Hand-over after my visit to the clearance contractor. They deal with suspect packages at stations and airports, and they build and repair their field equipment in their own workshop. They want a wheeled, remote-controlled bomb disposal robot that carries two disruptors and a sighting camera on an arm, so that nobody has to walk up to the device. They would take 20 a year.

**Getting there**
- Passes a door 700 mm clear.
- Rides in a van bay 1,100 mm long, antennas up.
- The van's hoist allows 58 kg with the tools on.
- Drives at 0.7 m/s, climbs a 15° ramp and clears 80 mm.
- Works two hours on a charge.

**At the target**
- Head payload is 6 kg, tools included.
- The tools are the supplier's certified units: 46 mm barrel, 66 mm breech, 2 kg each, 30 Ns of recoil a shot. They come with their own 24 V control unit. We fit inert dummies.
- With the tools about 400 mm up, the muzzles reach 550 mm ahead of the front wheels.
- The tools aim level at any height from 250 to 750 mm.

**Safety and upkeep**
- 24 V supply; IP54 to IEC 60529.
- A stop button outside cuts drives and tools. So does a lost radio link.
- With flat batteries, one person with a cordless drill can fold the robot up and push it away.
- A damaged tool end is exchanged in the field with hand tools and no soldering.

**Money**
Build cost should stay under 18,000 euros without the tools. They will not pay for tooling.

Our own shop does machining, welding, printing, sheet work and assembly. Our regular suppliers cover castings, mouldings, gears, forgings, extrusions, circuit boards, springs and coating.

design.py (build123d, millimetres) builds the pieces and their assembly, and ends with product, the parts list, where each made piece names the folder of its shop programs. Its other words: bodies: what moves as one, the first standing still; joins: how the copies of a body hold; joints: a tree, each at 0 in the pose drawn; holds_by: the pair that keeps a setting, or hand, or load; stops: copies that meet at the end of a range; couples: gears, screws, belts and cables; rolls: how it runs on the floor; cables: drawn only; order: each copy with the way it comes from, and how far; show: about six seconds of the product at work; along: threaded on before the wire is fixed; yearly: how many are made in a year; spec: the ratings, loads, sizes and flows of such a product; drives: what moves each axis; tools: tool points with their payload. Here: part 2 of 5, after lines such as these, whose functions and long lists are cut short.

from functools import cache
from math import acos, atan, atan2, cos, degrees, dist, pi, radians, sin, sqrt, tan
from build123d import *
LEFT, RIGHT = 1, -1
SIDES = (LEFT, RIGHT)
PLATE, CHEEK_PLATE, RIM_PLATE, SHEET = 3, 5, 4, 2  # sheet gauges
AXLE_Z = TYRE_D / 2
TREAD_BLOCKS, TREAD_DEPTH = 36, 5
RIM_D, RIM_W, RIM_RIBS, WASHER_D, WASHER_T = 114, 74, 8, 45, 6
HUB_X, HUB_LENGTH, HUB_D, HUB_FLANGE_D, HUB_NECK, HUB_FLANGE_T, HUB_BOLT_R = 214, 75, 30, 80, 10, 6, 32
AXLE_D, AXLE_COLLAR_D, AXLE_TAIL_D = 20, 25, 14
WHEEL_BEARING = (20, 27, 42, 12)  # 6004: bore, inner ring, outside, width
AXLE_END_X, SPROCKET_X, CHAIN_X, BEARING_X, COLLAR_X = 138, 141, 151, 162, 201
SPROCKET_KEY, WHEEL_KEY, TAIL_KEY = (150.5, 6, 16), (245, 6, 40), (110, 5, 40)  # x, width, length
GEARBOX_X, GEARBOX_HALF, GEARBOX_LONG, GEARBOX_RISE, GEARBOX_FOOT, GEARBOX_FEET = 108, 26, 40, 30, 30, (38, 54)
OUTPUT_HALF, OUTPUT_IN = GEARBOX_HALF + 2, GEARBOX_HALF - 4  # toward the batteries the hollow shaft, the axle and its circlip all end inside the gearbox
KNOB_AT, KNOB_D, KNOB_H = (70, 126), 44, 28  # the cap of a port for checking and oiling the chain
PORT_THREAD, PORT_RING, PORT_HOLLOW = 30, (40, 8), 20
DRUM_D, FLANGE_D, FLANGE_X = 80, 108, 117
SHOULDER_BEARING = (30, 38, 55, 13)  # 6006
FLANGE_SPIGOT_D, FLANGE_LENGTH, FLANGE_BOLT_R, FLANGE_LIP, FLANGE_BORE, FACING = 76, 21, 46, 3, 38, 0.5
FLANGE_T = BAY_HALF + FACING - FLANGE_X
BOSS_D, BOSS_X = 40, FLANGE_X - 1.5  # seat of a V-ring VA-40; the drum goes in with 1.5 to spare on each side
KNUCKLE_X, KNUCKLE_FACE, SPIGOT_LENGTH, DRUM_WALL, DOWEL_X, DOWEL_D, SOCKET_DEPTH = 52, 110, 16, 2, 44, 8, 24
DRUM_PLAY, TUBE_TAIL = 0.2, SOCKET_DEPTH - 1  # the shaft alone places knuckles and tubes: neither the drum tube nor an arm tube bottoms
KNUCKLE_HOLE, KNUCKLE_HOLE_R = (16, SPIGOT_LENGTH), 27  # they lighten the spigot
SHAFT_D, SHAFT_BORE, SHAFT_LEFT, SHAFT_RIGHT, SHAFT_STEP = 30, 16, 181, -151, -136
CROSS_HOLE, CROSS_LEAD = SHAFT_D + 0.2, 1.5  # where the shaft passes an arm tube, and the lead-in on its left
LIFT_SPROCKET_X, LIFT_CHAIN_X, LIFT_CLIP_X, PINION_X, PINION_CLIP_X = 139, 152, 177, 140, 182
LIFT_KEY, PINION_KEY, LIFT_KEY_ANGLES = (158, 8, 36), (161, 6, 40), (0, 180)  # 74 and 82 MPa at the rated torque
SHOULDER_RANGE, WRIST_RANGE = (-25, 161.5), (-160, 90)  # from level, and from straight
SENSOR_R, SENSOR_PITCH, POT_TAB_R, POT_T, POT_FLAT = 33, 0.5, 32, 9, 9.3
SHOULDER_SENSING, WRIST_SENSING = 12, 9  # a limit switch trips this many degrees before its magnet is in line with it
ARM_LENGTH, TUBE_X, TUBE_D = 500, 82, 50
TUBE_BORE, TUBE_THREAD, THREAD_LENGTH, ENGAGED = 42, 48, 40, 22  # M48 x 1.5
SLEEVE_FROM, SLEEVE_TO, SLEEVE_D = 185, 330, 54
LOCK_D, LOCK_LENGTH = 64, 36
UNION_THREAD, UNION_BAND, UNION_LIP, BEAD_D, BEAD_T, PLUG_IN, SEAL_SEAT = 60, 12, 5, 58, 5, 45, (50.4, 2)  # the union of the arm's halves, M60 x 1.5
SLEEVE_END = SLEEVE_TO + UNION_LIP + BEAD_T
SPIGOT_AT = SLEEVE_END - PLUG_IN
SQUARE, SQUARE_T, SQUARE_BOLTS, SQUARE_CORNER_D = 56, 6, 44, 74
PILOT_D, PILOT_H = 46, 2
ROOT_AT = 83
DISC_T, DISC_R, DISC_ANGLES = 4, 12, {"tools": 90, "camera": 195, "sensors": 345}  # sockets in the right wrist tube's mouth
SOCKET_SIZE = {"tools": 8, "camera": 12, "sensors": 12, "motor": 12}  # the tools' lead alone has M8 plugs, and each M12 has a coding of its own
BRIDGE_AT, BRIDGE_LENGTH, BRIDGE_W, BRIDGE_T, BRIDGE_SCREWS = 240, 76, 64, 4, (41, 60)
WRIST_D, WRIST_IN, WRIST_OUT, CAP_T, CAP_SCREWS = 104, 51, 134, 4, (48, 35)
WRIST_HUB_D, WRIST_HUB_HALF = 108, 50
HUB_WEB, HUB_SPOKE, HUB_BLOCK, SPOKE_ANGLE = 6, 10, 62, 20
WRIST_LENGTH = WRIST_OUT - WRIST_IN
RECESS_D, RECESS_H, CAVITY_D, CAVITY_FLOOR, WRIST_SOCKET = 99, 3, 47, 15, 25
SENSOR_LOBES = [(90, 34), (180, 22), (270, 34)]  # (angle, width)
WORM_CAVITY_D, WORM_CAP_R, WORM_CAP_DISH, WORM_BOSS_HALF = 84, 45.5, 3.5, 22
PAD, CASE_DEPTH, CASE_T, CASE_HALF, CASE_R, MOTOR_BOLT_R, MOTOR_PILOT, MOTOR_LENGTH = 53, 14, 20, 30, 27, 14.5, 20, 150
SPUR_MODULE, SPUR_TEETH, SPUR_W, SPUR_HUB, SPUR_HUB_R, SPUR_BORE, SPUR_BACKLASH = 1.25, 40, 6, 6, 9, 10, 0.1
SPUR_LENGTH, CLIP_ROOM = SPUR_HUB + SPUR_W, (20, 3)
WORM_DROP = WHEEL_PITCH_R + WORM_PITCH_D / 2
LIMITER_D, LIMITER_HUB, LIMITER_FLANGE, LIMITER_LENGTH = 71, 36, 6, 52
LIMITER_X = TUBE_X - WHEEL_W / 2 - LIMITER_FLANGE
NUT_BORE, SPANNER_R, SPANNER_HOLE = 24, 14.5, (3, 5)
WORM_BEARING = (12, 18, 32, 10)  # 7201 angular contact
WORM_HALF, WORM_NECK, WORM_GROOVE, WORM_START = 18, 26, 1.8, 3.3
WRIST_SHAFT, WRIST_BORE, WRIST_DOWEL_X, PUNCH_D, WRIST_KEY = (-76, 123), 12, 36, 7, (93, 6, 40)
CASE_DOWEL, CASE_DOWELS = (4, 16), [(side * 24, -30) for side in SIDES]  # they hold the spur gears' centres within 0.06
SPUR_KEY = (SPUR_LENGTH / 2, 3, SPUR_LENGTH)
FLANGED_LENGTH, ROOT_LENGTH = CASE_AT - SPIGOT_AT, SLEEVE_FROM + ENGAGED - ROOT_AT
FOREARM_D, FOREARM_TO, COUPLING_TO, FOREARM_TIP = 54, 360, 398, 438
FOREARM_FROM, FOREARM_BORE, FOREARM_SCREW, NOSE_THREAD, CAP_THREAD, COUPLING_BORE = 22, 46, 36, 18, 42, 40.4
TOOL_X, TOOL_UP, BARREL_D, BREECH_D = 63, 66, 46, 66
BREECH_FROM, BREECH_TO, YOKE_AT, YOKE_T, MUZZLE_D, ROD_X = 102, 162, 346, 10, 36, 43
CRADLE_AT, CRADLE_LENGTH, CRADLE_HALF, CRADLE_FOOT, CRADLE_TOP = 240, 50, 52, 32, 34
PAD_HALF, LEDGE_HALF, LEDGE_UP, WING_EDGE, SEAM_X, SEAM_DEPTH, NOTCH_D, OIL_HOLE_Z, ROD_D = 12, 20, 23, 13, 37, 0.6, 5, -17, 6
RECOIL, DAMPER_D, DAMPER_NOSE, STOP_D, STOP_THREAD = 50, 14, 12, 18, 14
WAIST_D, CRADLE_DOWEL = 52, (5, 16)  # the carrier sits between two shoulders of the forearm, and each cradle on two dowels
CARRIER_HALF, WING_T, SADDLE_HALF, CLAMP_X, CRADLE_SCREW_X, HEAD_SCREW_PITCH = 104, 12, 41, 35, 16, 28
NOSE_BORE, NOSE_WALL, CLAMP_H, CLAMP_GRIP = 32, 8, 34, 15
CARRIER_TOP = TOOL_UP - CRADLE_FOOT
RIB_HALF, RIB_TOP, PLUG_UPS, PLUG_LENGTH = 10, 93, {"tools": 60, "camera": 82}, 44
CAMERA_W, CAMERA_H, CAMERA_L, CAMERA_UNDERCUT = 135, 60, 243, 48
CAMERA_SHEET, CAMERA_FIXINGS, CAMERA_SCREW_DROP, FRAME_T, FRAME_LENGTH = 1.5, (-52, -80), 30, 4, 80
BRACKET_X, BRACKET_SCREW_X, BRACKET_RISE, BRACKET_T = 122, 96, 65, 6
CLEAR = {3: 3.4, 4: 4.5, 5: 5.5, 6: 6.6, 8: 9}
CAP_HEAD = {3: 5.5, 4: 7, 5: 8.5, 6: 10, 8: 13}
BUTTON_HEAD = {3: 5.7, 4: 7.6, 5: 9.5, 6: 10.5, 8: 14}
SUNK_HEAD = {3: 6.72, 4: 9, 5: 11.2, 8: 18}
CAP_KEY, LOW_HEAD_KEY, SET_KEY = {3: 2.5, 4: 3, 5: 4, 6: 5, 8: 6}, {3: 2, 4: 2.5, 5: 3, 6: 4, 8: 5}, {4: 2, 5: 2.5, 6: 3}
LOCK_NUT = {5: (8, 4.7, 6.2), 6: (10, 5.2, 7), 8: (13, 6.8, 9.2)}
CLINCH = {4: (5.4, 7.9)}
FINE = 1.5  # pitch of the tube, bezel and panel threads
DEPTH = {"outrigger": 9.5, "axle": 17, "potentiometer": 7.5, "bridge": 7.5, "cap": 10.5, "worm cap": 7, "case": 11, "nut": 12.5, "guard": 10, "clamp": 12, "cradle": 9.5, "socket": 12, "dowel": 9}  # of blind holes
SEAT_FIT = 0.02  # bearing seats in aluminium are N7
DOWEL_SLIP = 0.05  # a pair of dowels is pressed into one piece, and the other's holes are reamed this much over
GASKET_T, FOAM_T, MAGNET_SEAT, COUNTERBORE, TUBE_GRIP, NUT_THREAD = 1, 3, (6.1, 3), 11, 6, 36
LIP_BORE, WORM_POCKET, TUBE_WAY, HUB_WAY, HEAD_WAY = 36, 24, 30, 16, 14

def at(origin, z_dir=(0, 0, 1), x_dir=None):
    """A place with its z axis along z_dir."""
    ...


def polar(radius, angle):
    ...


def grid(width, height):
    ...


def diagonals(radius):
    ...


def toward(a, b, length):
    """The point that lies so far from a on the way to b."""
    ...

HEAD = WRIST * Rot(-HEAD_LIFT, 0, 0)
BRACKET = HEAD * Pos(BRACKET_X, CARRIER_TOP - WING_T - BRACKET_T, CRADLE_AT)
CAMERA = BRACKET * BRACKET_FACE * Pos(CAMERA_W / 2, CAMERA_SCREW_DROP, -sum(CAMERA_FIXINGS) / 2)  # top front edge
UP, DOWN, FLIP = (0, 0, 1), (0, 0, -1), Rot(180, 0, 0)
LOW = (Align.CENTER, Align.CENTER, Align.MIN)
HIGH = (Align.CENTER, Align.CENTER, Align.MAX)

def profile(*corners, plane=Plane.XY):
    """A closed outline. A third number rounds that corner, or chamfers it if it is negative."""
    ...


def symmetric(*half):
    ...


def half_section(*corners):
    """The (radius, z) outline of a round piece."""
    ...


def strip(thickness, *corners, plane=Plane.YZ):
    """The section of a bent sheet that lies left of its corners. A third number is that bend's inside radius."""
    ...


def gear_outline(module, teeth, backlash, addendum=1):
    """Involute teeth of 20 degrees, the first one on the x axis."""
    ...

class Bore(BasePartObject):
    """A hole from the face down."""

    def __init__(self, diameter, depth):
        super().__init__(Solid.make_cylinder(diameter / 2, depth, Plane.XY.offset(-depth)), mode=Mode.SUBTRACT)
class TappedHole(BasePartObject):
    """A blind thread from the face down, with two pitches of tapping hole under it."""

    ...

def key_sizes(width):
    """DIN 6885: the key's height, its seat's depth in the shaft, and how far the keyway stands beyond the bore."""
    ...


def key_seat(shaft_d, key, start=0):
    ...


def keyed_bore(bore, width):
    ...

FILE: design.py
def stub_axle(driven):
    """z is measured from the collar that the outer bearing stands against."""
    r, collar, hub_seat = AXLE_D / 2, AXLE_COLLAR_D / 2, AXLE_D / 2 - 0.01
    end, clip, hub = AXLE_END_X - COLLAR_X, SPROCKET_X - COLLAR_X, HUB_X - COLLAR_X
    tip, tail, thin = hub + HUB_LENGTH - 0.5, GEARBOX_X - OUTPUT_IN - COLLAR_X, AXLE_TAIL_D / 2 - 0.01
    end = GEARBOX_X + OUTPUT_HALF - COLLAR_X if driven else end
    inner = [(0, tail - 2.6), (thin, tail - 2.6, -0.5), (thin, tail - 1.1), (6.7, tail - 1.1), (6.7, tail), (thin, tail), (thin, end, 0.8)] if driven else [(0, end)]
    with BuildPart() as shaft:
        revolve(half_section(*inner, (r, end, -0.5), (r, clip - 1.3), (r - 0.5, clip - 1.3), (r - 0.5, clip), (r, clip), (r, 0), (collar, 0), (collar, hub, -1),
                             (hub_seat, hub), (hub_seat, tip, -1), (0, tip)), Axis.Z)
        for size, key in [(AXLE_D, SPROCKET_KEY), (AXLE_D, WHEEL_KEY)] + [(AXLE_TAIL_D, TAIL_KEY)] * driven:
            extrude(key_seat(size, key, COLLAR_X), 5, mode=Mode.SUBTRACT)
        with Locations((0, 0, tip)):
            TappedHole(8, DEPTH["axle"])
    return shaft.part


def make_rear_axle():
    return stub_axle(driven=True)


def make_front_axle():
    return stub_axle(driven=False)


def spacer(outside, bore, length):
    with BuildPart() as ring:
        revolve(half_section((bore / 2, 0, -0.3), (outside / 2, 0, -0.3), (outside / 2, length, -0.3), (bore / 2, length, -0.3)), Axis.Z)
    return ring.part


def make_bearing_spacer():
    return spacer(AXLE_COLLAR_D, AXLE_D + 0.2, COLLAR_X - BEARING_X - 2 * WHEEL_BEARING[3])


def make_drive_hub():
    bore, neck, sleeve, face = AXLE_D / 2, HUB_D / 2, HUB_D / 2 - 0.1, HUB_NECK + HUB_FLANGE_T
    with BuildPart() as hub:
        revolve(half_section((bore, 0, -0.5), (neck, 0, -0.5), (neck, HUB_NECK), (HUB_FLANGE_D / 2, HUB_NECK, -0.5), (HUB_FLANGE_D / 2, face, -0.5), (sleeve, face),
                             (sleeve, HUB_LENGTH, -1), (bore, HUB_LENGTH, -0.5)), Axis.Z)
        extrude(keyed_bore(AXLE_D, WHEEL_KEY[1]), HUB_LENGTH, mode=Mode.SUBTRACT)
        with Locations([(x, y, face) for x, y in diagonals(HUB_BOLT_R)]):
            Bore(CLEAR[6], HUB_FLANGE_T)
    return hub.part


def make_hub_washer():
    with BuildPart() as washer:
        revolve(half_section((CLEAR[8] / 2, 0), (WASHER_D / 2, 0, -0.5), (WASHER_D / 2, WASHER_T, -1.5), (SUNK_HEAD[8] / 2, WASHER_T),
                             (CLEAR[8] / 2, WASHER_T - (SUNK_HEAD[8] - CLEAR[8]) / 2)), Axis.Z)
    return washer.part


def make_port_cap():
    """z = 0 is the hull, on which it bears through a sealing washer."""
    thread, end = PORT_THREAD / 2, -PLATE - PORT_RING[1]
    with BuildPart() as cap:
        revolve(half_section((0, KNOB_H - 5), (PORT_HOLLOW / 2, KNOB_H - 5), (PORT_HOLLOW / 2, end), (thread, end, -1), (thread, GASKET_T), (KNOB_D / 2, GASKET_T), (KNOB_D / 2, KNOB_H, 4), (0, KNOB_H)), Axis.Z)
    return cap.part


# Shoulder

def limit_angles(ends, sensing):
    """A joint's two limit switches stand so far beyond the ends of its range that they trip at these ends."""
    return ends[0] - sensing, ends[1] + sensing


def shoulder_sensors():
    """On the right flange, facing the path of the knuckle's magnet."""
    return [polar(SENSOR_R, angle) for angle in limit_angles(SHOULDER_RANGE, SHOULDER_SENSING)]


FLANGE_CLIP = FLANGE_LIP + SHOULDER_BEARING[3]


def shoulder_flange(sensors):
    """The V-ring runs on its face; the bearing goes in from behind, up to the lip, and a circlip holds it"""
    seat, spigot, clip = (SHOULDER_BEARING[2] - SEAT_FIT) / 2, FLANGE_SPIGOT_D / 2 - 0.02, FLANGE_CLIP
    with BuildPart() as flange:
        revolve(half_section((FLANGE_BORE / 2, 0, -0.5), (FLANGE_D / 2, 0, -1), (FLANGE_D / 2, FLANGE_T), (spigot, FLANGE_T), (spigot, FLANGE_LENGTH, -1), (seat, FLANGE_LENGTH, -0.5),
                             (seat, clip + 2.15), (29, clip + 2.15), (29, clip), (seat, clip), (seat, FLANGE_LIP), (24, FLANGE_LIP), (24, FLANGE_LIP - 1), (FLANGE_BORE / 2, FLANGE_LIP - 1)), Axis.Z)
        with Locations([Pos(*p) * FLIP for p in diagonals(FLANGE_BOLT_R)]):
            CounterSinkHole(CLEAR[5] / 2, SUNK_HEAD[5] / 2, FLANGE_T, 90)
        if sensors:
            with Locations([(x, y, FLANGE_LENGTH) for x, y in shoulder_sensors()]):
                Bore(5, FLANGE_LENGTH)
            with Locations((0, -POT_TAB_R, FLANGE_LENGTH)):
                TappedHole(3, DEPTH["potentiometer"])
    return flange.part


def make_drive_flange():
    return shoulder_flange(sensors=False)


def make_sensor_flange():
    return shoulder_flange(sensors=True)


def knuckle_blank():
    bore, drum = SHAFT_D / 2, DRUM_D / 2
    seam, face, boss = KNUCKLE_X - TUBE_X, KNUCKLE_FACE - TUBE_X, BOSS_X - TUBE_X
    spigot, start = drum - DRUM_WALL - 0.03, seam - SPIGOT_LENGTH
    return half_section((bore, start, -0.5), (spigot, start, -1), (spigot, seam), (drum, seam, -0.5), (drum, face, -0.5), (BOSS_D / 2, face), (BOSS_D / 2, boss, -0.5), (bore, boss, -0.5))


def knuckle_holes():
    return [at((*polar(KNUCKLE_HOLE_R, way * angle), KNUCKLE_X - SPIGOT_LENGTH - TUBE_X), DOWN) for angle in (45, 90, 135) for way in (-1, 1)]


def make_knuckle():
    """One end of the shoulder drum; z = 0 is its arm tube's axis, and the tube comes in from -x."""
    drum, face = DRUM_D / 2, KNUCKLE_FACE - TUBE_X
    with BuildPart() as knuckle:
        revolve(knuckle_blank(), Axis.Z)
        with Locations(at((-drum, 0, 0), (-1, 0, 0))):
            Bore(TUBE_D, drum + SOCKET_DEPTH)
        with Locations(at((-drum, 0, DOWEL_X - TUBE_X), (-1, 0, 0))):
            Bore(DOWEL_D, DRUM_D)
        with Locations(knuckle_holes()):
            Bore(*KNUCKLE_HOLE)
        with Locations((SENSOR_R, 0, face)):
            Bore(*MAGNET_SEAT)  # magnet
    return knuckle.part


def make_drum_tube():
    with BuildPart() as tube:
        outer, inner, end = DRUM_D / 2, DRUM_D / 2 - DRUM_WALL, KNUCKLE_X - DRUM_PLAY
        revolve(half_section((inner, -end, -0.3), (outer, -end, -0.5), (outer, end, -0.5), (inner, end, -0.3)), Axis.Z)
        with Locations([at((-outer, 0, side * DOWEL_X), (-1, 0, 0)) for side in SIDES]):
            Bore(DOWEL_D + 0.2, DRUM_D)
    return tube.part


FLAT = (Align.MIN, Align.CENTER, Align.MAX)  # of the flats that turn the potentiometers


def make_shoulder_shaft():
    """Bored through, with a window into each arm tube"""
    r, bore, clip = SHAFT_D / 2 - 0.005, SHAFT_BORE / 2, LIFT_CLIP_X
    with BuildPart() as shaft:
        revolve(half_section((bore, SHAFT_RIGHT, -0.5), (10, SHAFT_RIGHT, -1), (10, SHAFT_STEP), (r, SHAFT_STEP, -1.5),
                             (r, clip), (14.3, clip), (14.3, clip + 1.6), (r, clip + 1.6), (r, SHAFT_LEFT, -1), (bore, SHAFT_LEFT, -1)), Axis.Z)
        for angle in LIFT_KEY_ANGLES:
            extrude(Rot(0, 0, angle) * key_seat(SHAFT_D, LIFT_KEY), 5, mode=Mode.SUBTRACT)
        with Locations((POT_FLAT, 0, SHAFT_STEP - 1)):
            Box(2, AXLE_D, AXLE_D, align=FLAT, mode=Mode.SUBTRACT)
        with Locations([at((-SHAFT_D / 2, 0, side * DOWEL_X), (-1, 0, 0)) for side in SIDES]):
            Bore(DOWEL_D, SHAFT_D)
        with Locations([at((-SHAFT_D / 2, 0, side * (TUBE_X + 2)), (-1, 0, 0)) for side in SIDES]):
            Bore(SHAFT_BORE, SHAFT_D / 2)
    return shaft.part


def make_sprocket_spacer():
    return spacer(36, SHAFT_D + 0.2, LIFT_SPROCKET_X - FLANGE_X - FLANGE_CLIP)


def make_drum_spacer():
    """With the sprocket's spacer it locates the arm on the left bearing; the shaft floats in the right one"""
    return spacer(FLANGE_BORE - 1, SHAFT_D + 0.2, FLANGE_X + FLANGE_LIP - BOSS_X)


# Upper arm

TUBE_R = TUBE_D / 2 - 0.02


def threaded_end(end):
    """Corners of a tube's M48 end and its relief"""
    thread, relief = TUBE_THREAD / 2, end - THREAD_LENGTH
    return [(TUBE_R, relief - 3), (thread - 1.1, relief - 3), (thread - 1.1, relief), (thread, relief), (thread, end, -1), (TUBE_BORE / 2, end)]


UNION_LENGTH = SLEEVE_TO + LOCK_LENGTH - SLEEVE_END


def union_end(end):
    """Corners of a tube's end that plugs into a sleeve: the thread for the lock collar, the shoulder that meets the sleeve, and the spigot"""
    thread, bead, spigot, shoulder = UNION_THREAD / 2, BEAD_D / 2, TUBE_THREAD / 2 - 0.03, end - PLUG_IN
    start = shoulder - UNION_LENGTH
    return [(TUBE_R, start), (thread, start), (thread, start + UNION_BAND, -0.8), (bead, start + UNION_BAND), (bead, shoulder, -0.5), (spigot, shoulder), (spigot, end, -1), (TUBE_BORE / 2, end)]


def make_root_tube():
    """z = 0 is the shoulder shaft, which passes through it."""
    with BuildPart() as tube:
        revolve(half_section((TUBE_BORE / 2, -TUBE_TAIL), (TUBE_R, -TUBE_TAIL, -1), *threaded_end(SLEEVE_FROM + ENGAGED)), Axis.Z)
        with Locations(at((TUBE_D / 2, 0, 0), (1, 0, 0))):
            CounterSinkHole(CROSS_HOLE / 2, CROSS_HOLE / 2 + CROSS_LEAD, TUBE_D, 90)
    return tube.part


def make_root_stub():
    back = ROOT_AT - SQUARE_T - 1
    with BuildPart() as stub:
        revolve(half_section((TUBE_BORE / 2, -TUBE_TAIL), (TUBE_R, -TUBE_TAIL, -1), (TUBE_R, back), (SQUARE_CORNER_D / 2, back), (SQUARE_CORNER_D / 2, ROOT_AT),
                             (PILOT_D / 2, ROOT_AT, -0.3), (PILOT_D / 2, ROOT_AT - PILOT_H - 0.5), (TUBE_BORE / 2, ROOT_AT - PILOT_H - 0.5)), Axis.Z)
        Box(SQUARE, SQUARE, 2 * ROOT_AT, mode=Mode.INTERSECT)
        with Locations([(x, y, ROOT_AT) for x, y in grid(SQUARE_BOLTS, SQUARE_BOLTS)]):
            Bore(5, SQUARE_T + 1)
        with Locations(at((TUBE_D / 2, 0, 0), (1, 0, 0))):
            CounterSinkHole(CROSS_HOLE / 2, CROSS_HOLE / 2 + CROSS_LEAD, TUBE_D, 90)
    return stub.part


def flanged_tube(length, end):
    pilot = PILOT_D / 2 - 0.03
    with BuildPart() as tube:
        revolve(half_section((TUBE_BORE / 2, 0.2 - PILOT_H), (pilot, 0.2 - PILOT_H, -0.5), (pilot, 0), (TUBE_R, 0), *end(length)), Axis.Z)
        with BuildSketch():
            Circle(SQUARE_CORNER_D / 2)
            Rectangle(SQUARE, SQUARE, mode=Mode.INTERSECT)
            Circle(TUBE_BORE / 2, mode=Mode.SUBTRACT)
        extrude(amount=SQUARE_T)
        with Locations([(x, y, SQUARE_T) for x, y in grid(SQUARE_BOLTS, SQUARE_BOLTS)]):
            Bore(CLEAR[5], SQUARE_T)
    return tube.part


def make_flanged_tube():
    return flanged_tube(FLANGED_LENGTH, union_end)


def make_root_flange():
    return flanged_tube(ROOT_LENGTH, threaded_end)


def disc_socket(lead):
    return Pos(*polar(DISC_R, DISC_ANGLES[lead]))


def make_socket_disc():
    """In the right wrist tube's mouth it holds the sockets at which the arm comes apart"""
    with BuildPart() as disc:
        Cylinder(TUBE_BORE / 2 - 0.1, DISC_T, align=HIGH)
        for lead in DISC_ANGLES:
            with Locations(disc_socket(lead)):
                Bore(SOCKET_SIZE[lead], DISC_T)
    return disc.part


WRIST_TUBE_LENGTH = ARM_LENGTH - WRIST_SOCKET - SPIGOT_AT
TUBE_SCREW = 11  # from the wrist tube's end


def make_wrist_tube():
    with BuildPart() as tube:
        revolve(half_section((TUBE_BORE / 2, 0), (TUBE_R, 0, -1), *union_end(WRIST_TUBE_LENGTH)), Axis.Z)
        with Locations(at((-TUBE_D / 2, 0, TUBE_SCREW), (-1, 0, 0))):
            Bore(4, 8)
    return tube.part


CORE_R = (TUBE_THREAD - 1.6) / 2
SLEEVE_THREAD = ENGAGED + 5


def make_sleeve():
    """Screwed onto a root tube, it sets that side's length. A wrist tube plugs into its other end, where a bead holds the lock collar"""
    length, outer, bore, bead, (seat, depth) = SLEEVE_END - SLEEVE_FROM, SLEEVE_D / 2 - 0.03, TUBE_THREAD / 2, BEAD_D / 2, SEAL_SEAT
    with BuildPart() as sleeve:
        revolve(half_section((bore, 0), (outer, 0, -0.5), (outer, length - BEAD_T), (bead, length - BEAD_T), (bead, length, -0.5), (seat / 2, length, -0.3), (seat / 2, length - depth),
                             (bore, length - depth, -0.3)), Axis.Z)
    return sleeve.part


LOCK_THREAD = 16
UNION_CORE_R = (UNION_THREAD - 1.6) / 2


def make_lock_collar():
    """A knurled union nut, captive on its sleeve: it draws a wrist tube's shoulder against the sleeve's end."""
    lip, thread, start = SLEEVE_D / 2 + 0.2, UNION_THREAD / 2, LOCK_LENGTH - LOCK_THREAD
    with BuildPart() as collar:
        revolve(half_section((lip, 0), (LOCK_D / 2, 0, -2.5), (LOCK_D / 2, LOCK_LENGTH, -1), (thread, LOCK_LENGTH), (thread, start), (UNION_CORE_R, start), (UNION_CORE_R, UNION_LIP),
                             (lip, UNION_LIP)), Axis.Z)
    return collar.part


def make_root_collar():
    """Knurled; it locks a sleeve on its root tube, and its skirt covers the thread."""
    skirt = TUBE_D / 2 + 0.25
    with BuildPart() as collar:
        revolve(half_section((TUBE_THREAD / 2, 0), (LOCK_D / 2, 0, -2.5), (LOCK_D / 2, LOCK_LENGTH, -1), (skirt, LOCK_LENGTH, -0.5), (skirt, LOCK_THREAD), (TUBE_THREAD / 2, LOCK_THREAD)), Axis.Z)
    return collar.part


def bridge_screws():
    return [(side * TUBE_X + x, z) for side in SIDES for x, z in grid(*BRIDGE_SCREWS)]


def make_bridge_block():
    half = BRIDGE_W / 2
    with BuildPart() as block:
        with BuildSketch():
            Circle(half)
            Rectangle(BRIDGE_W, half, align=(Align.CENTER, Align.MIN))
            Circle(SLEEVE_D / 2, mode=Mode.SUBTRACT)
        extrude(amount=BRIDGE_LENGTH / 2, both=True)
        chamfer(block.edges().filter_by(GeomType.CIRCLE).filter_by(lambda e: e.radius < half - 1), 0.5)
        with Locations([at((x, half, z), (0, 1, 0)) for x, z in grid(*BRIDGE_SCREWS)]):
            TappedHole(4, DEPTH["bridge"])
        with Locations([at((0, -half, way * BRIDGE_SCREWS[1] / 2), (0, -1, 0)) for way in (-1, 1)]):
            Bore(5, 8)  # set screws
    return block.part


def make_bridge_plate():
    with BuildPart() as plate:
        with BuildSketch():
            RectangleRounded(2 * TUBE_X + BRIDGE_W, BRIDGE_LENGTH, 3)
        extrude(amount=BRIDGE_T)
        with Locations([(x, y, BRIDGE_T) for x, y in bridge_screws()]):
            CounterSinkHole(CLEAR[4] / 2, SUNK_HEAD[4] / 2, BRIDGE_T, 90)
    return plate.part


# Wrist. In its pieces z runs outward along the wrist's axis and x toward the shoulder.

TUBE_Z = TUBE_X - WRIST_IN


def wrist_barrel():
    seat, outer, width = (WHEEL_BEARING[2] - SEAT_FIT) / 2, WRIST_D / 2, WHEEL_BEARING[3]
    return half_section((seat, 0, -0.5), (outer, 0), (outer, WRIST_LENGTH), (RECESS_D / 2, WRIST_LENGTH, -0.5), (RECESS_D / 2, WRIST_LENGTH - RECESS_H),
                        (LIP_BORE / 2, WRIST_LENGTH - RECESS_H), (LIP_BORE / 2, width), (seat, width))


def sensor_cavity():
    """The room in the right housing: a round cavity, with lobes between the cap's screws"""
    with BuildSketch(Plane.XY.offset(CAVITY_FLOOR)) as cavity:
        Circle(CAVITY_D / 2)
        for angle, width in SENSOR_LOBES:
            with Locations(Rot(0, 0, angle) * Pos(22, 0)):
                RectangleRounded(44, width, 9)
    return cavity.sketch


def wrist_sensors():
    return [polar(SENSOR_R, angle - SPOKE_ANGLE) for angle in limit_angles(WRIST_RANGE, WRIST_SENSING)]


def cap_screws():
    return [(x, y, WRIST_LENGTH - RECESS_H) for x, y in grid(*CAP_SCREWS)]


def make_sensor_housing():
    with BuildPart() as housing:
        revolve(wrist_barrel(), Axis.Z)
        extrude(sensor_cavity(), WRIST_LENGTH, mode=Mode.SUBTRACT)
        with Locations(at((WRIST_D / 2, 0, TUBE_Z), (1, 0, 0))):
            Bore(TUBE_D, WRIST_D / 2 - WRIST_SOCKET)
            Bore(TUBE_WAY, WRIST_D / 2)  # cable way
        with Locations(cap_screws()):
            TappedHole(4, DEPTH["cap"])
        with Locations((WRIST_SOCKET + TUBE_SCREW, 0, WRIST_LENGTH - RECESS_H)):
            Bore(COUNTERBORE, WRIST_LENGTH - RECESS_H - TUBE_Z - TUBE_D / 2 - TUBE_GRIP)
            Bore(CLEAR[4], WRIST_LENGTH - RECESS_H - TUBE_Z)
        with Locations([(x, y, CAVITY_FLOOR) for x, y in wrist_sensors()]):
            Bore(5, CAVITY_FLOOR)
        with Locations((0, -POT_TAB_R, CAVITY_FLOOR)):
            TappedHole(3, DEPTH["potentiometer"])
    return housing.part


def barrel_outline(*corners):
    """The wrist's barrel, drawn out to these corners, which run clockwise."""
    radius = WRIST_D / 2
    first, last = (polar(radius, degrees(atan2(y, x) + way * acos(radius / dist((x, y), (0, 0))))) for (x, y), way in ((corners[0], 1), (corners[-1], -1)))
    with BuildSketch() as outline:
        with BuildLine():
            Polyline(last, *corners[::-1], first)
            ThreePointArc(first, polar(radius, 135), last)
        make_face()
    return outline.sketch


def worm_pad():
    return barrel_outline((PAD, CASE_HALF), (PAD, -WORM_DROP - WORM_BOSS_HALF))


def worm_boss():
    nose, bottom = -WORM_NECK - WORM_BEARING[3] - 5, -WORM_DROP - WORM_BOSS_HALF
    return barrel_outline((PAD, CASE_HALF), (PAD, -WORM_DROP - CASE_HALF), (nose + 6, bottom), (nose, bottom + 6))


def worm_cap_screws():
    return [polar(WORM_CAP_R, 30 + 60 * k) for k in range(6)]


def pad_dowels():
    return [at((PAD, y, TUBE_Z + x), (1, 0, 0)) for x, y in CASE_DOWELS]

def make_worm_housing():
    """It takes 60 g of polyglycol gear grease, NLGI 0. The worm's boss and the pad for the gear case lie under and behind the barrel"""
    seat, deep = (WHEEL_BEARING[2] - SEAT_FIT) / 2, PAD + WORM_NECK + WORM_BEARING[3]
    with BuildPart() as housing:
        Cylinder(WRIST_D / 2, WRIST_LENGTH, align=LOW)
        extrude(worm_pad(), TUBE_Z + CASE_HALF, dir=UP)
        extrude(Pos(0, 0, TUBE_Z) * worm_boss(), WORM_BOSS_HALF, both=True)
        revolve(half_section((0, 0), (seat + 0.5, 0), (seat, 0.5), (seat, WHEEL_BEARING[3]), (LIP_BORE / 2, WHEEL_BEARING[3]), (LIP_BORE / 2, CAVITY_FLOOR), (0, CAVITY_FLOOR)), Axis.Z, mode=Mode.SUBTRACT)
        with Locations((0, 0, WRIST_LENGTH)):
            Bore(WORM_CAVITY_D, WRIST_LENGTH - CAVITY_FLOOR)
            Bore(RECESS_D, RECESS_H)
            Cone(RECESS_D / 2, RECESS_D / 2 + 0.5, 0.5, align=HIGH, mode=Mode.SUBTRACT)
        with Locations([(x, y, WRIST_LENGTH - RECESS_H) for x, y in worm_cap_screws()]):
            TappedHole(3, DEPTH["worm cap"])
        with Locations(at((PAD, -WORM_DROP, TUBE_Z), (1, 0, 0))):
            Bore(WORM_POCKET, deep + 1.5)
            Bore(WORM_BEARING[2], deep)
            TappedHole(NUT_THREAD, DEPTH["nut"], FINE)
        with Locations(at((PAD, 0, TUBE_Z), (1, 0, 0))):
            Bore(*CLIP_ROOM)
        with Locations([at((PAD, y, TUBE_Z + z), (1, 0, 0)) for y, z in grid(SQUARE_BOLTS, SQUARE_BOLTS)]):
            TappedHole(5, DEPTH["case"])
        with Locations(pad_dowels()):
            Bore(CASE_DOWEL[0], DEPTH["dowel"])
    return housing.part


def wrist_cap(screws, size, dished):
    spigot, depth = RECESS_D / 2 - 0.1, RECESS_H - 0.8 * GASKET_T  # squeezes the gasket by 20 % as the rim seats
    with BuildPart() as cap:
        revolve(half_section((0, -depth), (spigot, -depth, -0.3), (spigot, 0), (WRIST_D / 2, 0), (WRIST_D / 2, CAP_T, 3), (0, CAP_T)), Axis.Z)
        with Locations([(x, y, CAP_T) for x, y in screws]):
            CounterSinkHole(CLEAR[size] / 2, SUNK_HEAD[size] / 2, CAP_T + RECESS_H, 90)
        if dished:
            with Locations(Pos(0, 0, -depth) * FLIP):
                Bore(WORM_CAVITY_D, WORM_CAP_DISH)
    return cap.part


def make_wrist_cap():
    return wrist_cap(grid(*CAP_SCREWS), 4, dished=False)


def make_worm_cap():
    """Its screws stand outside the worm wheel"""
    return wrist_cap(worm_cap_screws(), 3, dished=True)


def make_worm_gasket():
    with BuildPart() as gasket:
        with BuildSketch():
            Circle(RECESS_D / 2 - 0.5)
            Circle(WORM_CAVITY_D / 2, mode=Mode.SUBTRACT)
            with Locations(worm_cap_screws()):
                Circle(3.1 / 2, mode=Mode.SUBTRACT)
        extrude(amount=GASKET_T)
    return gasket.part


def make_cap_gasket():
    """It covers the whole cavity and closes round each screw"""
    with BuildPart() as gasket:
        with BuildSketch():
            Circle(RECESS_D / 2 - 0.5)
            with Locations(grid(*CAP_SCREWS)):
                Circle(4.1 / 2, mode=Mode.SUBTRACT)
        extrude(amount=GASKET_T)
    return gasket.part


def hub_pocket(block, spoke):
    """Lightens the wrist hub round its boss; it leaves a block for the forearm's socket, a spoke for the magnet, or both"""
    with BuildSketch() as pocket:
        Circle(WRIST_HUB_D / 2 - 4)
        Circle(18, mode=Mode.SUBTRACT)
        if block:
            Rectangle(WRIST_HUB_D, HUB_BLOCK, align=(Align.MAX, Align.CENTER), mode=Mode.SUBTRACT)
        if spoke:
            Rectangle(WRIST_HUB_D, HUB_SPOKE, SPOKE_ANGLE, align=(Align.MIN, Align.CENTER), mode=Mode.SUBTRACT)
        fillet([v for v in pocket.vertices() if min(abs(Vector(v).length - r) for r in (18, WRIST_HUB_D / 2 - 4)) < 0.01 and abs(v.Y) > 0.01], 6.5)
    return pocket.sketch


def hub_pockets(side):
    """Each with the level of its floor."""
    return [(hub_pocket(True, False), HUB_WEB / 2)] if side == LEFT else [(hub_pocket(False, True), -HUB_BLOCK / 2), (hub_pocket(True, True), -HUB_WEB / 2)]


def wrist_hub_blank():
    bore, outer, half = AXLE_D / 2, WRIST_HUB_D / 2, WRIST_HUB_HALF
    return half_section((bore, -WRIST_IN, -0.5), (13, -WRIST_IN), (13, -half), (outer, -half, -1.5), (outer, half, -1.5), (13, half), (13, WRIST_IN), (bore, WRIST_IN, -0.5))


def make_wrist_hub():
    outer, half = WRIST_HUB_D / 2, WRIST_HUB_HALF
    with BuildPart() as hub:
        revolve(wrist_hub_blank(), Axis.Z)
        for side in SIDES:
            for pocket, floor in hub_pockets(side):
                extrude(Pos(0, 0, floor) * pocket, half, dir=(0, 0, side), mode=Mode.SUBTRACT)
        with Locations(at((-outer, 0, 0), (-1, 0, 0))):
            Bore(FOREARM_D, outer - FOREARM_FROM)
            Bore(HUB_WAY, outer)  # cable way
        with Locations(at((-FOREARM_SCREW, -outer, 0), (0, -1, 0))):
            Bore(COUNTERBORE, outer - FOREARM_D / 2 - TUBE_GRIP)
            Bore(CLEAR[4], outer)
        with Locations(at((-outer, 0, WRIST_DOWEL_X), (-1, 0, 0))):
            Bore(DOWEL_D, outer + 20)
        with Locations(at((outer, 0, WRIST_DOWEL_X), (1, 0, 0))):  # for the punch that drives the dowel out
            Bore(PUNCH_D, 8)
        with Locations(at((*polar(SENSOR_R, SPOKE_ANGLE), -half), DOWN)):
            Bore(*MAGNET_SEAT)  # magnet
    return hub.part


WHEEL_X = WRIST_IN + WHEEL_BEARING[3]
WRIST_FLAT_END = -WHEEL_X - 2.5


def make_wrist_shaft():
    """Bored from the right as far as the forearm"""
    r, (start, end), bore = AXLE_D / 2 - 0.005, WRIST_SHAFT, WRIST_BORE / 2
    right, left = -WHEEL_X, LIMITER_X + LIMITER_LENGTH
    with BuildPart() as shaft:
        revolve(half_section((0, 8), (bore, 8), (bore, start, -1), (r, start, -0.5), (r, right - 1.3), (9.5, right - 1.3), (9.5, right), (r, right),
                             (r, left), (9.5, left), (9.5, left + 1.3), (r, left + 1.3), (r, end, -0.5), (0, end)), Axis.Z)
        extrude(key_seat(AXLE_D, WRIST_KEY), 5, mode=Mode.SUBTRACT)
        with Locations((POT_FLAT, 0, WRIST_FLAT_END)):
            Box(2, AXLE_D, AXLE_D, align=FLAT, mode=Mode.SUBTRACT)
        with Locations(at((-AXLE_D / 2, 0, -1), (-1, 0, 0))):
            Bore(WRIST_BORE, AXLE_D / 2)
        with Locations(at((-AXLE_D / 2, 0, WRIST_DOWEL_X), (-1, 0, 0))):
            Bore(DOWEL_D, AXLE_D)
    return shaft.part


def make_wrist_spacer():
    """Between the left bearing and the torque limiter"""
    return spacer(AXLE_COLLAR_D, AXLE_D + 0.2, LIMITER_X - WHEEL_X)


def make_spur_gear():
    """Keyed, and held against its shaft's shoulder by a circlip"""
    with BuildPart() as gear:
        extrude(Pos(0, 0, SPUR_HUB) * gear_outline(SPUR_MODULE, SPUR_TEETH, SPUR_BACKLASH), SPUR_W)
        Cylinder(SPUR_HUB_R, SPUR_HUB, align=LOW)
        extrude(keyed_bore(SPUR_BORE, SPUR_KEY[1]), SPUR_LENGTH, mode=Mode.SUBTRACT)
    return gear.part


def make_preload_nut():
    """Sets the worm's bearings; two holes take a pin spanner"""
    bore, thread, length = NUT_BORE / 2, NUT_THREAD / 2, PAD - 1 - WORM_NECK - WORM_BEARING[3]
    nose = WORM_BEARING[2] / 2 - 0.25
    with BuildPart() as nut:
        revolve(half_section((bore, 0), (thread, 0, -1), (thread, 9), (nose, 9), (nose, length, -0.5), (bore, length)), Axis.Z)
        with Locations([Pos(way * SPANNER_R, 0) * FLIP for way in (-1, 1)]):
            Bore(*SPANNER_HOLE)
    return nut.part


def make_gear_case():
    """z = 0 takes the motor tube's flange; the worm's gear lies under the motor's."""
    half, floor = CASE_HALF, CASE_T - CASE_DEPTH
    with BuildPart() as case:
        with BuildSketch():
            add(profile((-half, half, 4), (-half, -WORM_DROP), (half, -WORM_DROP), (half, half, 4)))
            with Locations((0, -WORM_DROP)):
                Circle(half)
        extrude(amount=CASE_T)
        with BuildSketch(Plane.XY.offset(CASE_T)) as room:
            with Locations((0, 0), (0, -WORM_DROP)):
                Circle(CASE_R)
            fillet([v for v in room.vertices() if abs(v.Y + WORM_DROP / 2) < 1], 9)
        extrude(amount=-CASE_DEPTH, mode=Mode.SUBTRACT)
        with Locations(FLIP):
            Bore(PILOT_D, PILOT_H)
            Bore(MOTOR_PILOT, CASE_T)
        with Locations([(x, y, CASE_T) for x, y in grid(SQUARE_BOLTS, SQUARE_BOLTS)]):
            Bore(CLEAR[5], CASE_T)
        with Locations([(x, y, CASE_T) for x, y in CASE_DOWELS]):
            Bore(CASE_DOWEL[0] + DOWEL_SLIP, DEPTH["dowel"])
        with Locations([(x, y, floor) for x, y in diagonals(MOTOR_BOLT_R)]):
            CounterSinkHole(CLEAR[3] / 2, SUNK_HEAD[3] / 2, 5, 90)
        with Locations((0, -WORM_DROP, floor)):
            Bore(*CLIP_ROOM)
    return case.part


# Head

def make_forearm():
    """The rear shoulder of its waist takes the recoil from the carrier, at 26 MPa."""
    outer, bore, thread, length = FOREARM_D / 2 - 0.02, FOREARM_BORE / 2, TUBE_THREAD / 2, FOREARM_TO - FOREARM_FROM
    waist, rear = WAIST_D / 2, CRADLE_AT - CRADLE_LENGTH / 2 - FOREARM_FROM
    front = rear + CRADLE_LENGTH + 0.3
    with BuildPart() as tube:
        revolve(half_section((bore, 0), (outer, 0, -1), (outer, rear), (waist, rear), (waist, front), (outer, front), (outer, length, -0.5), (thread, length), (thread, length - NOSE_THREAD),
                             (CORE_R, length - NOSE_THREAD), (CORE_R, length - NOSE_THREAD - 5), (bore, length - NOSE_THREAD - 5)), Axis.Z)
        with Locations(at((0, -FOREARM_D / 2, FOREARM_SCREW - FOREARM_FROM), (0, -1, 0))):
            Bore(4, 8)
        with Locations(at((0, FOREARM_D / 2, CRADLE_AT - FOREARM_FROM), (0, 1, 0))):
            Bore(HEAD_WAY, 8)  # cable way
    return tube.part


def make_tool_coupling():
    """The blue band at the forearm's nose; it takes the renewable cap."""
    bore, thread, length = COUPLING_BORE / 2, TUBE_THREAD / 2, COUPLING_TO - FOREARM_TO
    with BuildPart() as coupling:
        revolve(half_section((bore, -15, -0.5), (thread, -15, -1), (thread, -3), (thread - 1.1, -3), (thread - 1.1, 0), (FOREARM_D / 2, 0), (FOREARM_D / 2, length, -0.5),
                             (CAP_THREAD / 2, length), (CAP_THREAD / 2, length - NOSE_THREAD), (bore, length - NOSE_THREAD)), Axis.Z)
    return coupling.part


def make_nose_cap():
    thread, length = CAP_THREAD / 2, FOREARM_TIP - COUPLING_TO
    with BuildPart() as cap:
        revolve(half_section((0, length - NOSE_WALL), (NOSE_BORE / 2, length - NOSE_WALL), (NOSE_BORE / 2, -15), (thread, -15, -1), (thread, -3), (thread - 1.1, -3), (thread - 1.1, 0),
                             (FOREARM_D / 2, 0), (FOREARM_D / 2, length, 6), (0, length)), Axis.Z)
    return cap.part


def head_screws(*xs):
    return [(x, way * HEAD_SCREW_PITCH / 2) for x in xs for way in (-1, 1)]


def cradle_screws():
    return head_screws(*[side * TOOL_X + way * CRADLE_SCREW_X for side in SIDES for way in (-1, 1)])


def cradle_dowels():
    """Under a cradle, facing down."""
    return [at((way * CRADLE_SCREW_X, -CRADLE_FOOT, 0), (0, -1, 0)) for way in (-1, 1)]


def carrier_dowels():
    return [Pos(side * TOOL_X, TOOL_UP - WING_T, 0) * place for side in SIDES for place in cradle_dowels()]


def make_carrier():
    """A saddle on the forearm: two wings for the cradles, and a rib for the head's sockets."""
    under = CARRIER_TOP - WING_T
    half = [(RIB_HALF, RIB_TOP, 3), (RIB_HALF, CARRIER_TOP, 10), (CARRIER_HALF, CARRIER_TOP), (CARRIER_HALF, under), (SADDLE_HALF, under), (SADDLE_HALF, 0.5)]
    with BuildPart() as carrier:
        extrude(symmetric(*half), CRADLE_LENGTH / 2, both=True)
        Hole(WAIST_D / 2)
        with Locations([at((x, 0.5, z), (0, -1, 0)) for x, z in head_screws(-CLAMP_X, CLAMP_X)]):
            TappedHole(5, DEPTH["clamp"])
        with Locations([at((x, under, z), (0, -1, 0)) for x, z in cradle_screws()]):
            Bore(CLEAR[5], WING_T)
        with Locations([at((x, under, z), (0, -1, 0)) for x, z in head_screws(BRACKET_SCREW_X)]):
            Bore(5, WING_T)
        with Locations(at((0, 0, 0), (0, -1, 0))):
            Bore(HEAD_WAY, RIB_TOP - 8)  # cable way
        with Locations(carrier_dowels()):
            Bore(CRADLE_DOWEL[0] + DOWEL_SLIP, WING_T)
        for lead, up in PLUG_UPS.items():
            with Locations(at((0, up, -CRADLE_LENGTH / 2), DOWN)):
                Bore(SOCKET_SIZE[lead], DEPTH["socket"])
                Bore(SOCKET_SIZE[lead] - 1, CRADLE_LENGTH / 2)
    return carrier.part


def make_carrier_clamp():
    """The saddle's lower half"""
    half = [(SADDLE_HALF, -0.5), (SADDLE_HALF, -16), (18, -CLAMP_H)]
    with BuildPart() as clamp:
        extrude(symmetric(*half), CRADLE_LENGTH / 2, both=True)
        Hole(WAIST_D / 2)
        with Locations([at((x, -CLAMP_H, z), (0, -1, 0)) for x, z in head_screws(-CLAMP_X, CLAMP_X)]):
            Bore(10, CLAMP_H - CLAMP_GRIP)
            Bore(CLEAR[5], CLAMP_H)
    return clamp.part


def cradle_outline(*shoulder):
    return symmetric((PAD_HALF, CRADLE_TOP), *shoulder, (CRADLE_HALF, WING_EDGE), (CRADLE_HALF, -WING_EDGE), (30, -CRADLE_FOOT))


def wing_top(x):
    return LEDGE_UP + (WING_EDGE - LEDGE_UP) * (x - LEDGE_HALF) / (CRADLE_HALF - LEDGE_HALF)


def make_cradle():
    """A tool's barrel slides in it, and its wings carry the two dampers. The screw in its notched pad closes an oil hole."""
    with BuildPart() as cradle:
        extrude(cradle_outline((PAD_HALF, LEDGE_UP), (LEDGE_HALF, LEDGE_UP)), CRADLE_LENGTH / 2, both=True)
        Hole(BARREL_D / 2)
        chamfer(cradle.edges().filter_by(GeomType.CIRCLE).filter_by(lambda e: e.radius > 20), 0.5)
        with Locations((-ROD_X, 0), (ROD_X, 0)):
            Hole(DAMPER_D / 2)
        with Locations([Pos(side * SEAM_X, wing_top(SEAM_X) - SEAM_DEPTH + 1) * Rot(0, 0, 45) for side in SIDES]):
            Box(sqrt(2), sqrt(2), CRADLE_LENGTH, mode=Mode.SUBTRACT)
        with Locations([at((side * PAD_HALF, CRADLE_TOP, 0), (0, 1, 0)) for side in SIDES]):
            Bore(NOTCH_D, CRADLE_TOP - LEDGE_UP)
        with Locations([at((x, -CRADLE_FOOT, z), (0, -1, 0)) for x, z in head_screws(-CRADLE_SCREW_X, CRADLE_SCREW_X)]):
            TappedHole(5, DEPTH["cradle"])
        with Locations(cradle_dowels()):
            Bore(CRADLE_DOWEL[0], DEPTH["dowel"])
        with Locations(at((0, CRADLE_TOP, OIL_HOLE_Z), (0, 1, 0))):
            Bore(4, CRADLE_TOP)
    return cradle.part


STOP_FROM = CRADLE_AT + CRADLE_LENGTH / 2
STOP_LENGTH = YOKE_AT - RECOIL - STOP_FROM


def make_stop_sleeve():
    """Knurled; it locks a damper in the cradle, and the yoke lands on it 2 before the piston would bottom"""
    thread, core, outer = DAMPER_D / 2, (DAMPER_D - FINE) / 2, STOP_D / 2
    with BuildPart() as sleeve:
        revolve(half_section((thread, 0), (outer, 0, -0.3), (outer, STOP_LENGTH, -0.3), (core, STOP_LENGTH), (core, STOP_THREAD), (thread, STOP_THREAD)), Axis.Z)
    return sleeve.part


YOKE_TOP = at((0, 34, YOKE_T / 2), (0, 1, 0))


def make_yoke():
    with BuildPart() as yoke:
        extrude(profile((ROD_X + 28, 0, 13), (0, 34, 27), (-ROD_X - 28, 0, 13), (0, -34, 27)), YOKE_T)
        Hole(MUZZLE_D / 2 + 0.15)
        with Locations((-ROD_X, 0), (ROD_X, 0)):
            Hole(CLEAR[6] / 2)
        with Locations(YOKE_TOP):
            Bore(4, YOKE_TOP.position.Y)
    return yoke.part


def camera_screws(side):
    """On one side of the camera box, facing out."""
    return [at((side * CAMERA_W / 2, -CAMERA_SCREW_DROP, z), (side, 0, 0)) for z in CAMERA_FIXINGS]


def bracket_holes():
    """Places of the holes in the bracket's foot, and of the countersunk ones in its upright."""
    foot = [HEAD * at((x, CARRIER_TOP - WING_T, CRADLE_AT + z), (0, 1, 0)) for x, z in head_screws(BRACKET_SCREW_X)]
    upright = [CAMERA * place * Pos(0, 0, BRACKET_T) for place in camera_screws(RIGHT)]
    return [[BRACKET.inverse() * place for place in places] for places in (foot, upright)]


def make_camera_bracket():
    """Its foot lies under the carrier's left wing"""
    top, foot = (0, BRACKET_RISE + 12), BRACKET_SCREW_X - BRACKET_X - 10
    with BuildPart() as bracket:
        extrude(strip(BRACKET_T, (foot, 0), (0, 0, 1.5 * BRACKET_T), top, plane=Plane.XY), CRADLE_LENGTH / 2, both=True)
        with Locations(bracket_holes()[0]):
            Bore(CLEAR[5], BRACKET_T)
        with Locations(bracket_holes()[1]):
            CounterSinkHole(CLEAR[4] / 2, SUNK_HEAD[4] / 2, BRACKET_T, 90)
    return bracket.part


def make_camera_hood():
    half, t = CAMERA_W / 2, CAMERA_SHEET
    with BuildPart() as hood:
        extrude(strip(t, (half, -CAMERA_H), (half, 0), (-half, 0), (-half, -CAMERA_H), plane=Plane.XY), -CAMERA_L)
        extrude(profile((-2 * t - 1, -CAMERA_L), (-CAMERA_H, CAMERA_UNDERCUT - CAMERA_L), (-CAMERA_H, -CAMERA_L), plane=Plane.YZ), half, both=True, mode=Mode.SUBTRACT)
        with Locations(camera_screws(LEFT) + camera_screws(RIGHT)):
            Bore(CLEAR[4], t)
    return hood.part


CAMERA_REAR = ((-CAMERA_H, CAMERA_UNDERCUT + 3 - CAMERA_L), (-3, 2 - CAMERA_L))
CAMERA_GLAND = at((-40, *toward(*CAMERA_REAR, 42)), (0, CAMERA_REAR[1][1] - CAMERA_REAR[0][1], CAMERA_REAR[0][0] - CAMERA_REAR[1][0]), (1, 0, 0))
BLOCK_SCREWS = [(0, -40), (0, -92)]  # (x, z) of the block camera's screws
WINDOW_T = 2


def make_camera_frame():
    """A channel inside the box, which takes the camera, the hood and the bracket"""
    half, floor, top = CAMERA_W / 2 - CAMERA_SHEET, CAMERA_SHEET - CAMERA_H, 8 - CAMERA_SCREW_DROP
    with BuildPart() as frame:
        extrude(strip(FRAME_T, (-half, top), (-half, floor), (half, floor), (half, top), plane=Plane.XY.offset(sum(CAMERA_FIXINGS) / 2)), FRAME_LENGTH / 2, both=True)
        with Locations([place * Pos(0, 0, -CAMERA_SHEET) for side in SIDES for place in camera_screws(side)]):
            Bore(4, FRAME_T)
        with Locations([at((x, floor, z), (0, -1, 0)) for x, z in BLOCK_SCREWS]):
            Bore(CLEAR[4], FRAME_T)
        with BuildSketch(Plane.XZ.offset(-floor)):
            with Locations([(side * 38, sum(CAMERA_FIXINGS) / 2) for side in SIDES]):
                RectangleRounded(24, FRAME_LENGTH - 24, 6)
        extrude(amount=-FRAME_T, mode=Mode.SUBTRACT)
    return frame.part


def make_camera_tray():
    """Front, floor and rear of the camera box"""
    t = CAMERA_SHEET
    with BuildPart() as tray:
        extrude(strip(t, (-3, -WINDOW_T - 1), (-CAMERA_H, -WINDOW_T - 1), *CAMERA_REAR), CAMERA_W / 2 - t - 0.2, both=True)
        with BuildSketch(Plane.XY.offset(-WINDOW_T - 1)):
            with Locations((0, -CAMERA_H / 2)):
                RectangleRounded(CAMERA_W - 24, CAMERA_H - 22, 5)
        extrude(amount=-t, mode=Mode.SUBTRACT)
        with Locations([at((x, -CAMERA_H, z), (0, -1, 0)) for x, z in BLOCK_SCREWS]):
            Bore(CLEAR[4], t)
        with Locations(CAMERA_GLAND):
            Bore(10, t)
    return tray.part


# Standard parts

def screw(size, length, head, top, keys):
    with BuildPart() as part:
        revolve(half_section((0, -length), (size / 2, -length, -0.1 * size), *head, (0, top)), Axis.Z)
        with BuildSketch(Plane.XY.offset(top)):
            RegularPolygon(keys[size] / 2, 6, major_radius=False)
        extrude(amount=-0.35 * size, mode=Mode.SUBTRACT)
    return part.part


def make_cap_screw(size, length):
    return screw(size, length, [(size / 2, 0), (CAP_HEAD[size] / 2, 0), (CAP_HEAD[size] / 2, size, -0.08 * size)], size, CAP_KEY)


def make_button_screw(size, length):
    rim, top = BUTTON_HEAD[size] / 2, 0.55 * size
    return screw(size, length, [(size / 2, 0), (rim, 0), (rim, 0.1 * size), (0.78 * rim, 0.4 * size), (0.45 * rim, top)], top, LOW_HEAD_KEY)


def make_sunk_screw(size, length):
    return screw(size, length, [(size / 2, -0.62 * size), (1.12 * size, 0)], 0, LOW_HEAD_KEY)


def make_hex_screw(size, length, flats, height):
    with BuildPart() as part:
        revolve(half_section((0, -length), (size / 2, -length, -0.1 * size), (size / 2, 0), (0, 0)), Axis.Z)
        with BuildSketch():
            RegularPolygon(flats / 2, 6, major_radius=False)
        extrude(amount=height)
    return part.part


def make_set_screw(size, length):
    return screw(size, length, [(size / 2, 0)], 0, SET_KEY)


def make_nut(size, flats, height, collar=0):
    with BuildPart() as nut:
        with BuildSketch():
            RegularPolygon(flats / 2, 6, major_radius=False)
        extrude(amount=height)
        if collar:
            Cylinder(0.46 * flats, collar, align=LOW)
        Hole(size / 2)
    return nut.part


def make_lock_nut(size):
    return make_nut(size, *LOCK_NUT[size])


def make_wing_nut():
    """DIN 315, M6"""
    with BuildPart() as nut:
        Cone(6, 4.8, 7.8, align=LOW)
        for way in (-1, 1):
            extrude(half_section((way * 4, 2.8), (way * 5.5, 2.8), (way * 15, 13.8), (way * 10.2, 15.6), (way * 4, 7.8)), 1.2, both=True)
        Hole(3)
    return nut.part


def make_ring(outside, bore, width, start=0):
    with BuildPart() as ring:
        with Locations((0, 0, start)):
            Cylinder(outside / 2, width, align=LOW)
        Hole(bore / 2)
    return ring.part


def make_clinch_nut():
    shank, body = CLINCH[4]
    with BuildPart() as nut:
        revolve(half_section((2, -0.9), (shank / 2, -0.9), (shank / 2, 0), (body / 2, 0), (body / 2, 2), (2, 2)), Axis.Z)
    return nut.part


def make_blind_nut():
    shank, body = CLINCH[4]
    with BuildPart() as nut:
        revolve(half_section((2, -0.9), (shank / 2, -0.9), (shank / 2, 0), (body / 2, 0), (body / 2, 1.5), (2.6, 1.5), (2.6, 11, 1), (0, 11), (0, 9), (2, 9)), Axis.Z)
    return nut.part


def make_spring_dowel(length):
    """ISO 8752, slotted: 8.5 across when free, drawn closed up in its hole."""
    outer = DOWEL_D / 2 + 0.02
    with BuildPart() as dowel:
        revolve(half_section((2.5, 0), (outer, 0, -0.6), (outer, length, -0.6), (2.5, length)), Axis.Z)
        Box(DOWEL_D, 0.6, length, align=(Align.MIN, Align.CENTER, Align.MIN), mode=Mode.SUBTRACT)
    return dowel.part


def make_screw_plug():
    """DIN 908, M30 x 1.5"""
    with BuildPart() as plug:
        add(stack((PORT_THREAD, -16, 0), (36, 0, 4)))
        with BuildSketch(Plane.XY.offset(4)):
            RegularPolygon(17 / 2, 6, major_radius=False)
        extrude(amount=-9, mode=Mode.SUBTRACT)
    return plug.part


def make_o_ring(bore, cord):
    with BuildPart() as ring:
        Torus((bore + cord) / 2, cord / 2)
    return ring.part


def make_stud(size, length):
    with BuildPart() as stud:
        revolve(half_section((0, 0), (size / 2, 0), (size / 2, length, -0.1 * size), (0, length)), Axis.Z)
    return stud.part


def make_pin(size, length):
    with BuildPart() as pin:
        revolve(half_section((0, 0), (size / 2, 0, -0.04 * size), (size / 2, length, -0.08 * size), (0, length)), Axis.Z)
    return pin.part


def make_key(key):
    with BuildPart() as bar:
        with BuildSketch():
            SlotOverall(key[2] - 0.2, key[1])
        extrude(amount=key_sizes(key[1])[0])
    return bar.part


def make_circlip(groove, width, thickness):
    """DIN 471 on a shaft, or with a negative width DIN 472 in a bore."""
    seat, size = groove / 2, abs(width)
    edges = sorted([(seat, 0), (seat + 0.7 * width, -0.3 * width)], reverse=True)
    lugs = [polar(seat + 0.65 * width, way * degrees(1.1 * size / seat)) for way in (-1, 1)]
    with BuildPart() as clip:
        with BuildSketch():
            for (radius, x), mode in zip(edges, (Mode.ADD, Mode.SUBTRACT)):
                with Locations((x, 0)):
                    Circle(radius, mode=mode)
            Polygon((0, 0), polar(groove, -degrees(size / seat)), polar(groove, degrees(size / seat)), align=None, mode=Mode.SUBTRACT)
            with Locations(lugs):
                Circle(0.62 * size)
                Circle(0.3 * size, mode=Mode.SUBTRACT)
        extrude(amount=thickness)
    return clip.part


def make_inner_ring(bearing):
    bore, inner, _, width = bearing
    with BuildPart() as ring:
        revolve(half_section((bore / 2, 0, -0.3), (inner / 2, 0), (inner / 2, width), (bore / 2, width, -0.3)), Axis.Z)
    return ring.part


def make_outer_ring(bearing):
    _, inner, outside, width = bearing
    with BuildPart() as ring:
        revolve(half_section((inner / 2 + 0.05, 0.3), (inner / 2 + 0.3, 0), (outside / 2, 0, -0.3), (outside / 2, width, -0.3), (inner / 2 + 0.3, width), (inner / 2 + 0.05, width - 0.3)), Axis.Z)
    return ring.part


def make_v_ring():
    """VA-40: a section of 5, 9 wide when free and 7 as fitted."""
    bore, fitted = BOSS_D / 2 - 0.4, FLANGE_X - KNUCKLE_FACE
    with BuildPart() as ring:
        revolve(half_section((bore, 0), (bore + 5, 0), (bore + 5, 3), (bore + 2, 4.5), (bore + 6, fitted - 1), (bore + 6, fitted), (bore + 5, fitted), (bore, 5.4)), Axis.Z)
    return ring.part


def make_grommet(thickness, lead):
    bore = 0.45 * lead
    with BuildPart() as grommet:
        revolve(half_section((bore, -thickness - 2), (6, -thickness - 2), (6, -thickness), (5, -thickness), (5, 0), (7.5, 0), (7.5, 4, 2), (bore, 4)), Axis.Z)
    return grommet.part


def stack(*steps, bore=0):
    """A round unit from its (diameter, from, to) steps."""
    corners = [corner for d, low, high in steps for corner in ((d / 2, low), (d / 2, high))]
    with BuildPart() as unit:
        revolve(half_section((bore / 2, steps[0][1]), *corners, (bore / 2, steps[-1][2])), Axis.Z)
    return unit.part


# Wheels and chains, bought

def tyre_crown(z):
    """Radius and lean of the tread's bed at z across the tyre."""
    radius = 75
    lean = degrees(atan2(z, sqrt(radius ** 2 - z ** 2)))
    return AXLE_Z - TREAD_DEPTH - 0.2 - radius * (1 - cos(radians(lean))), lean
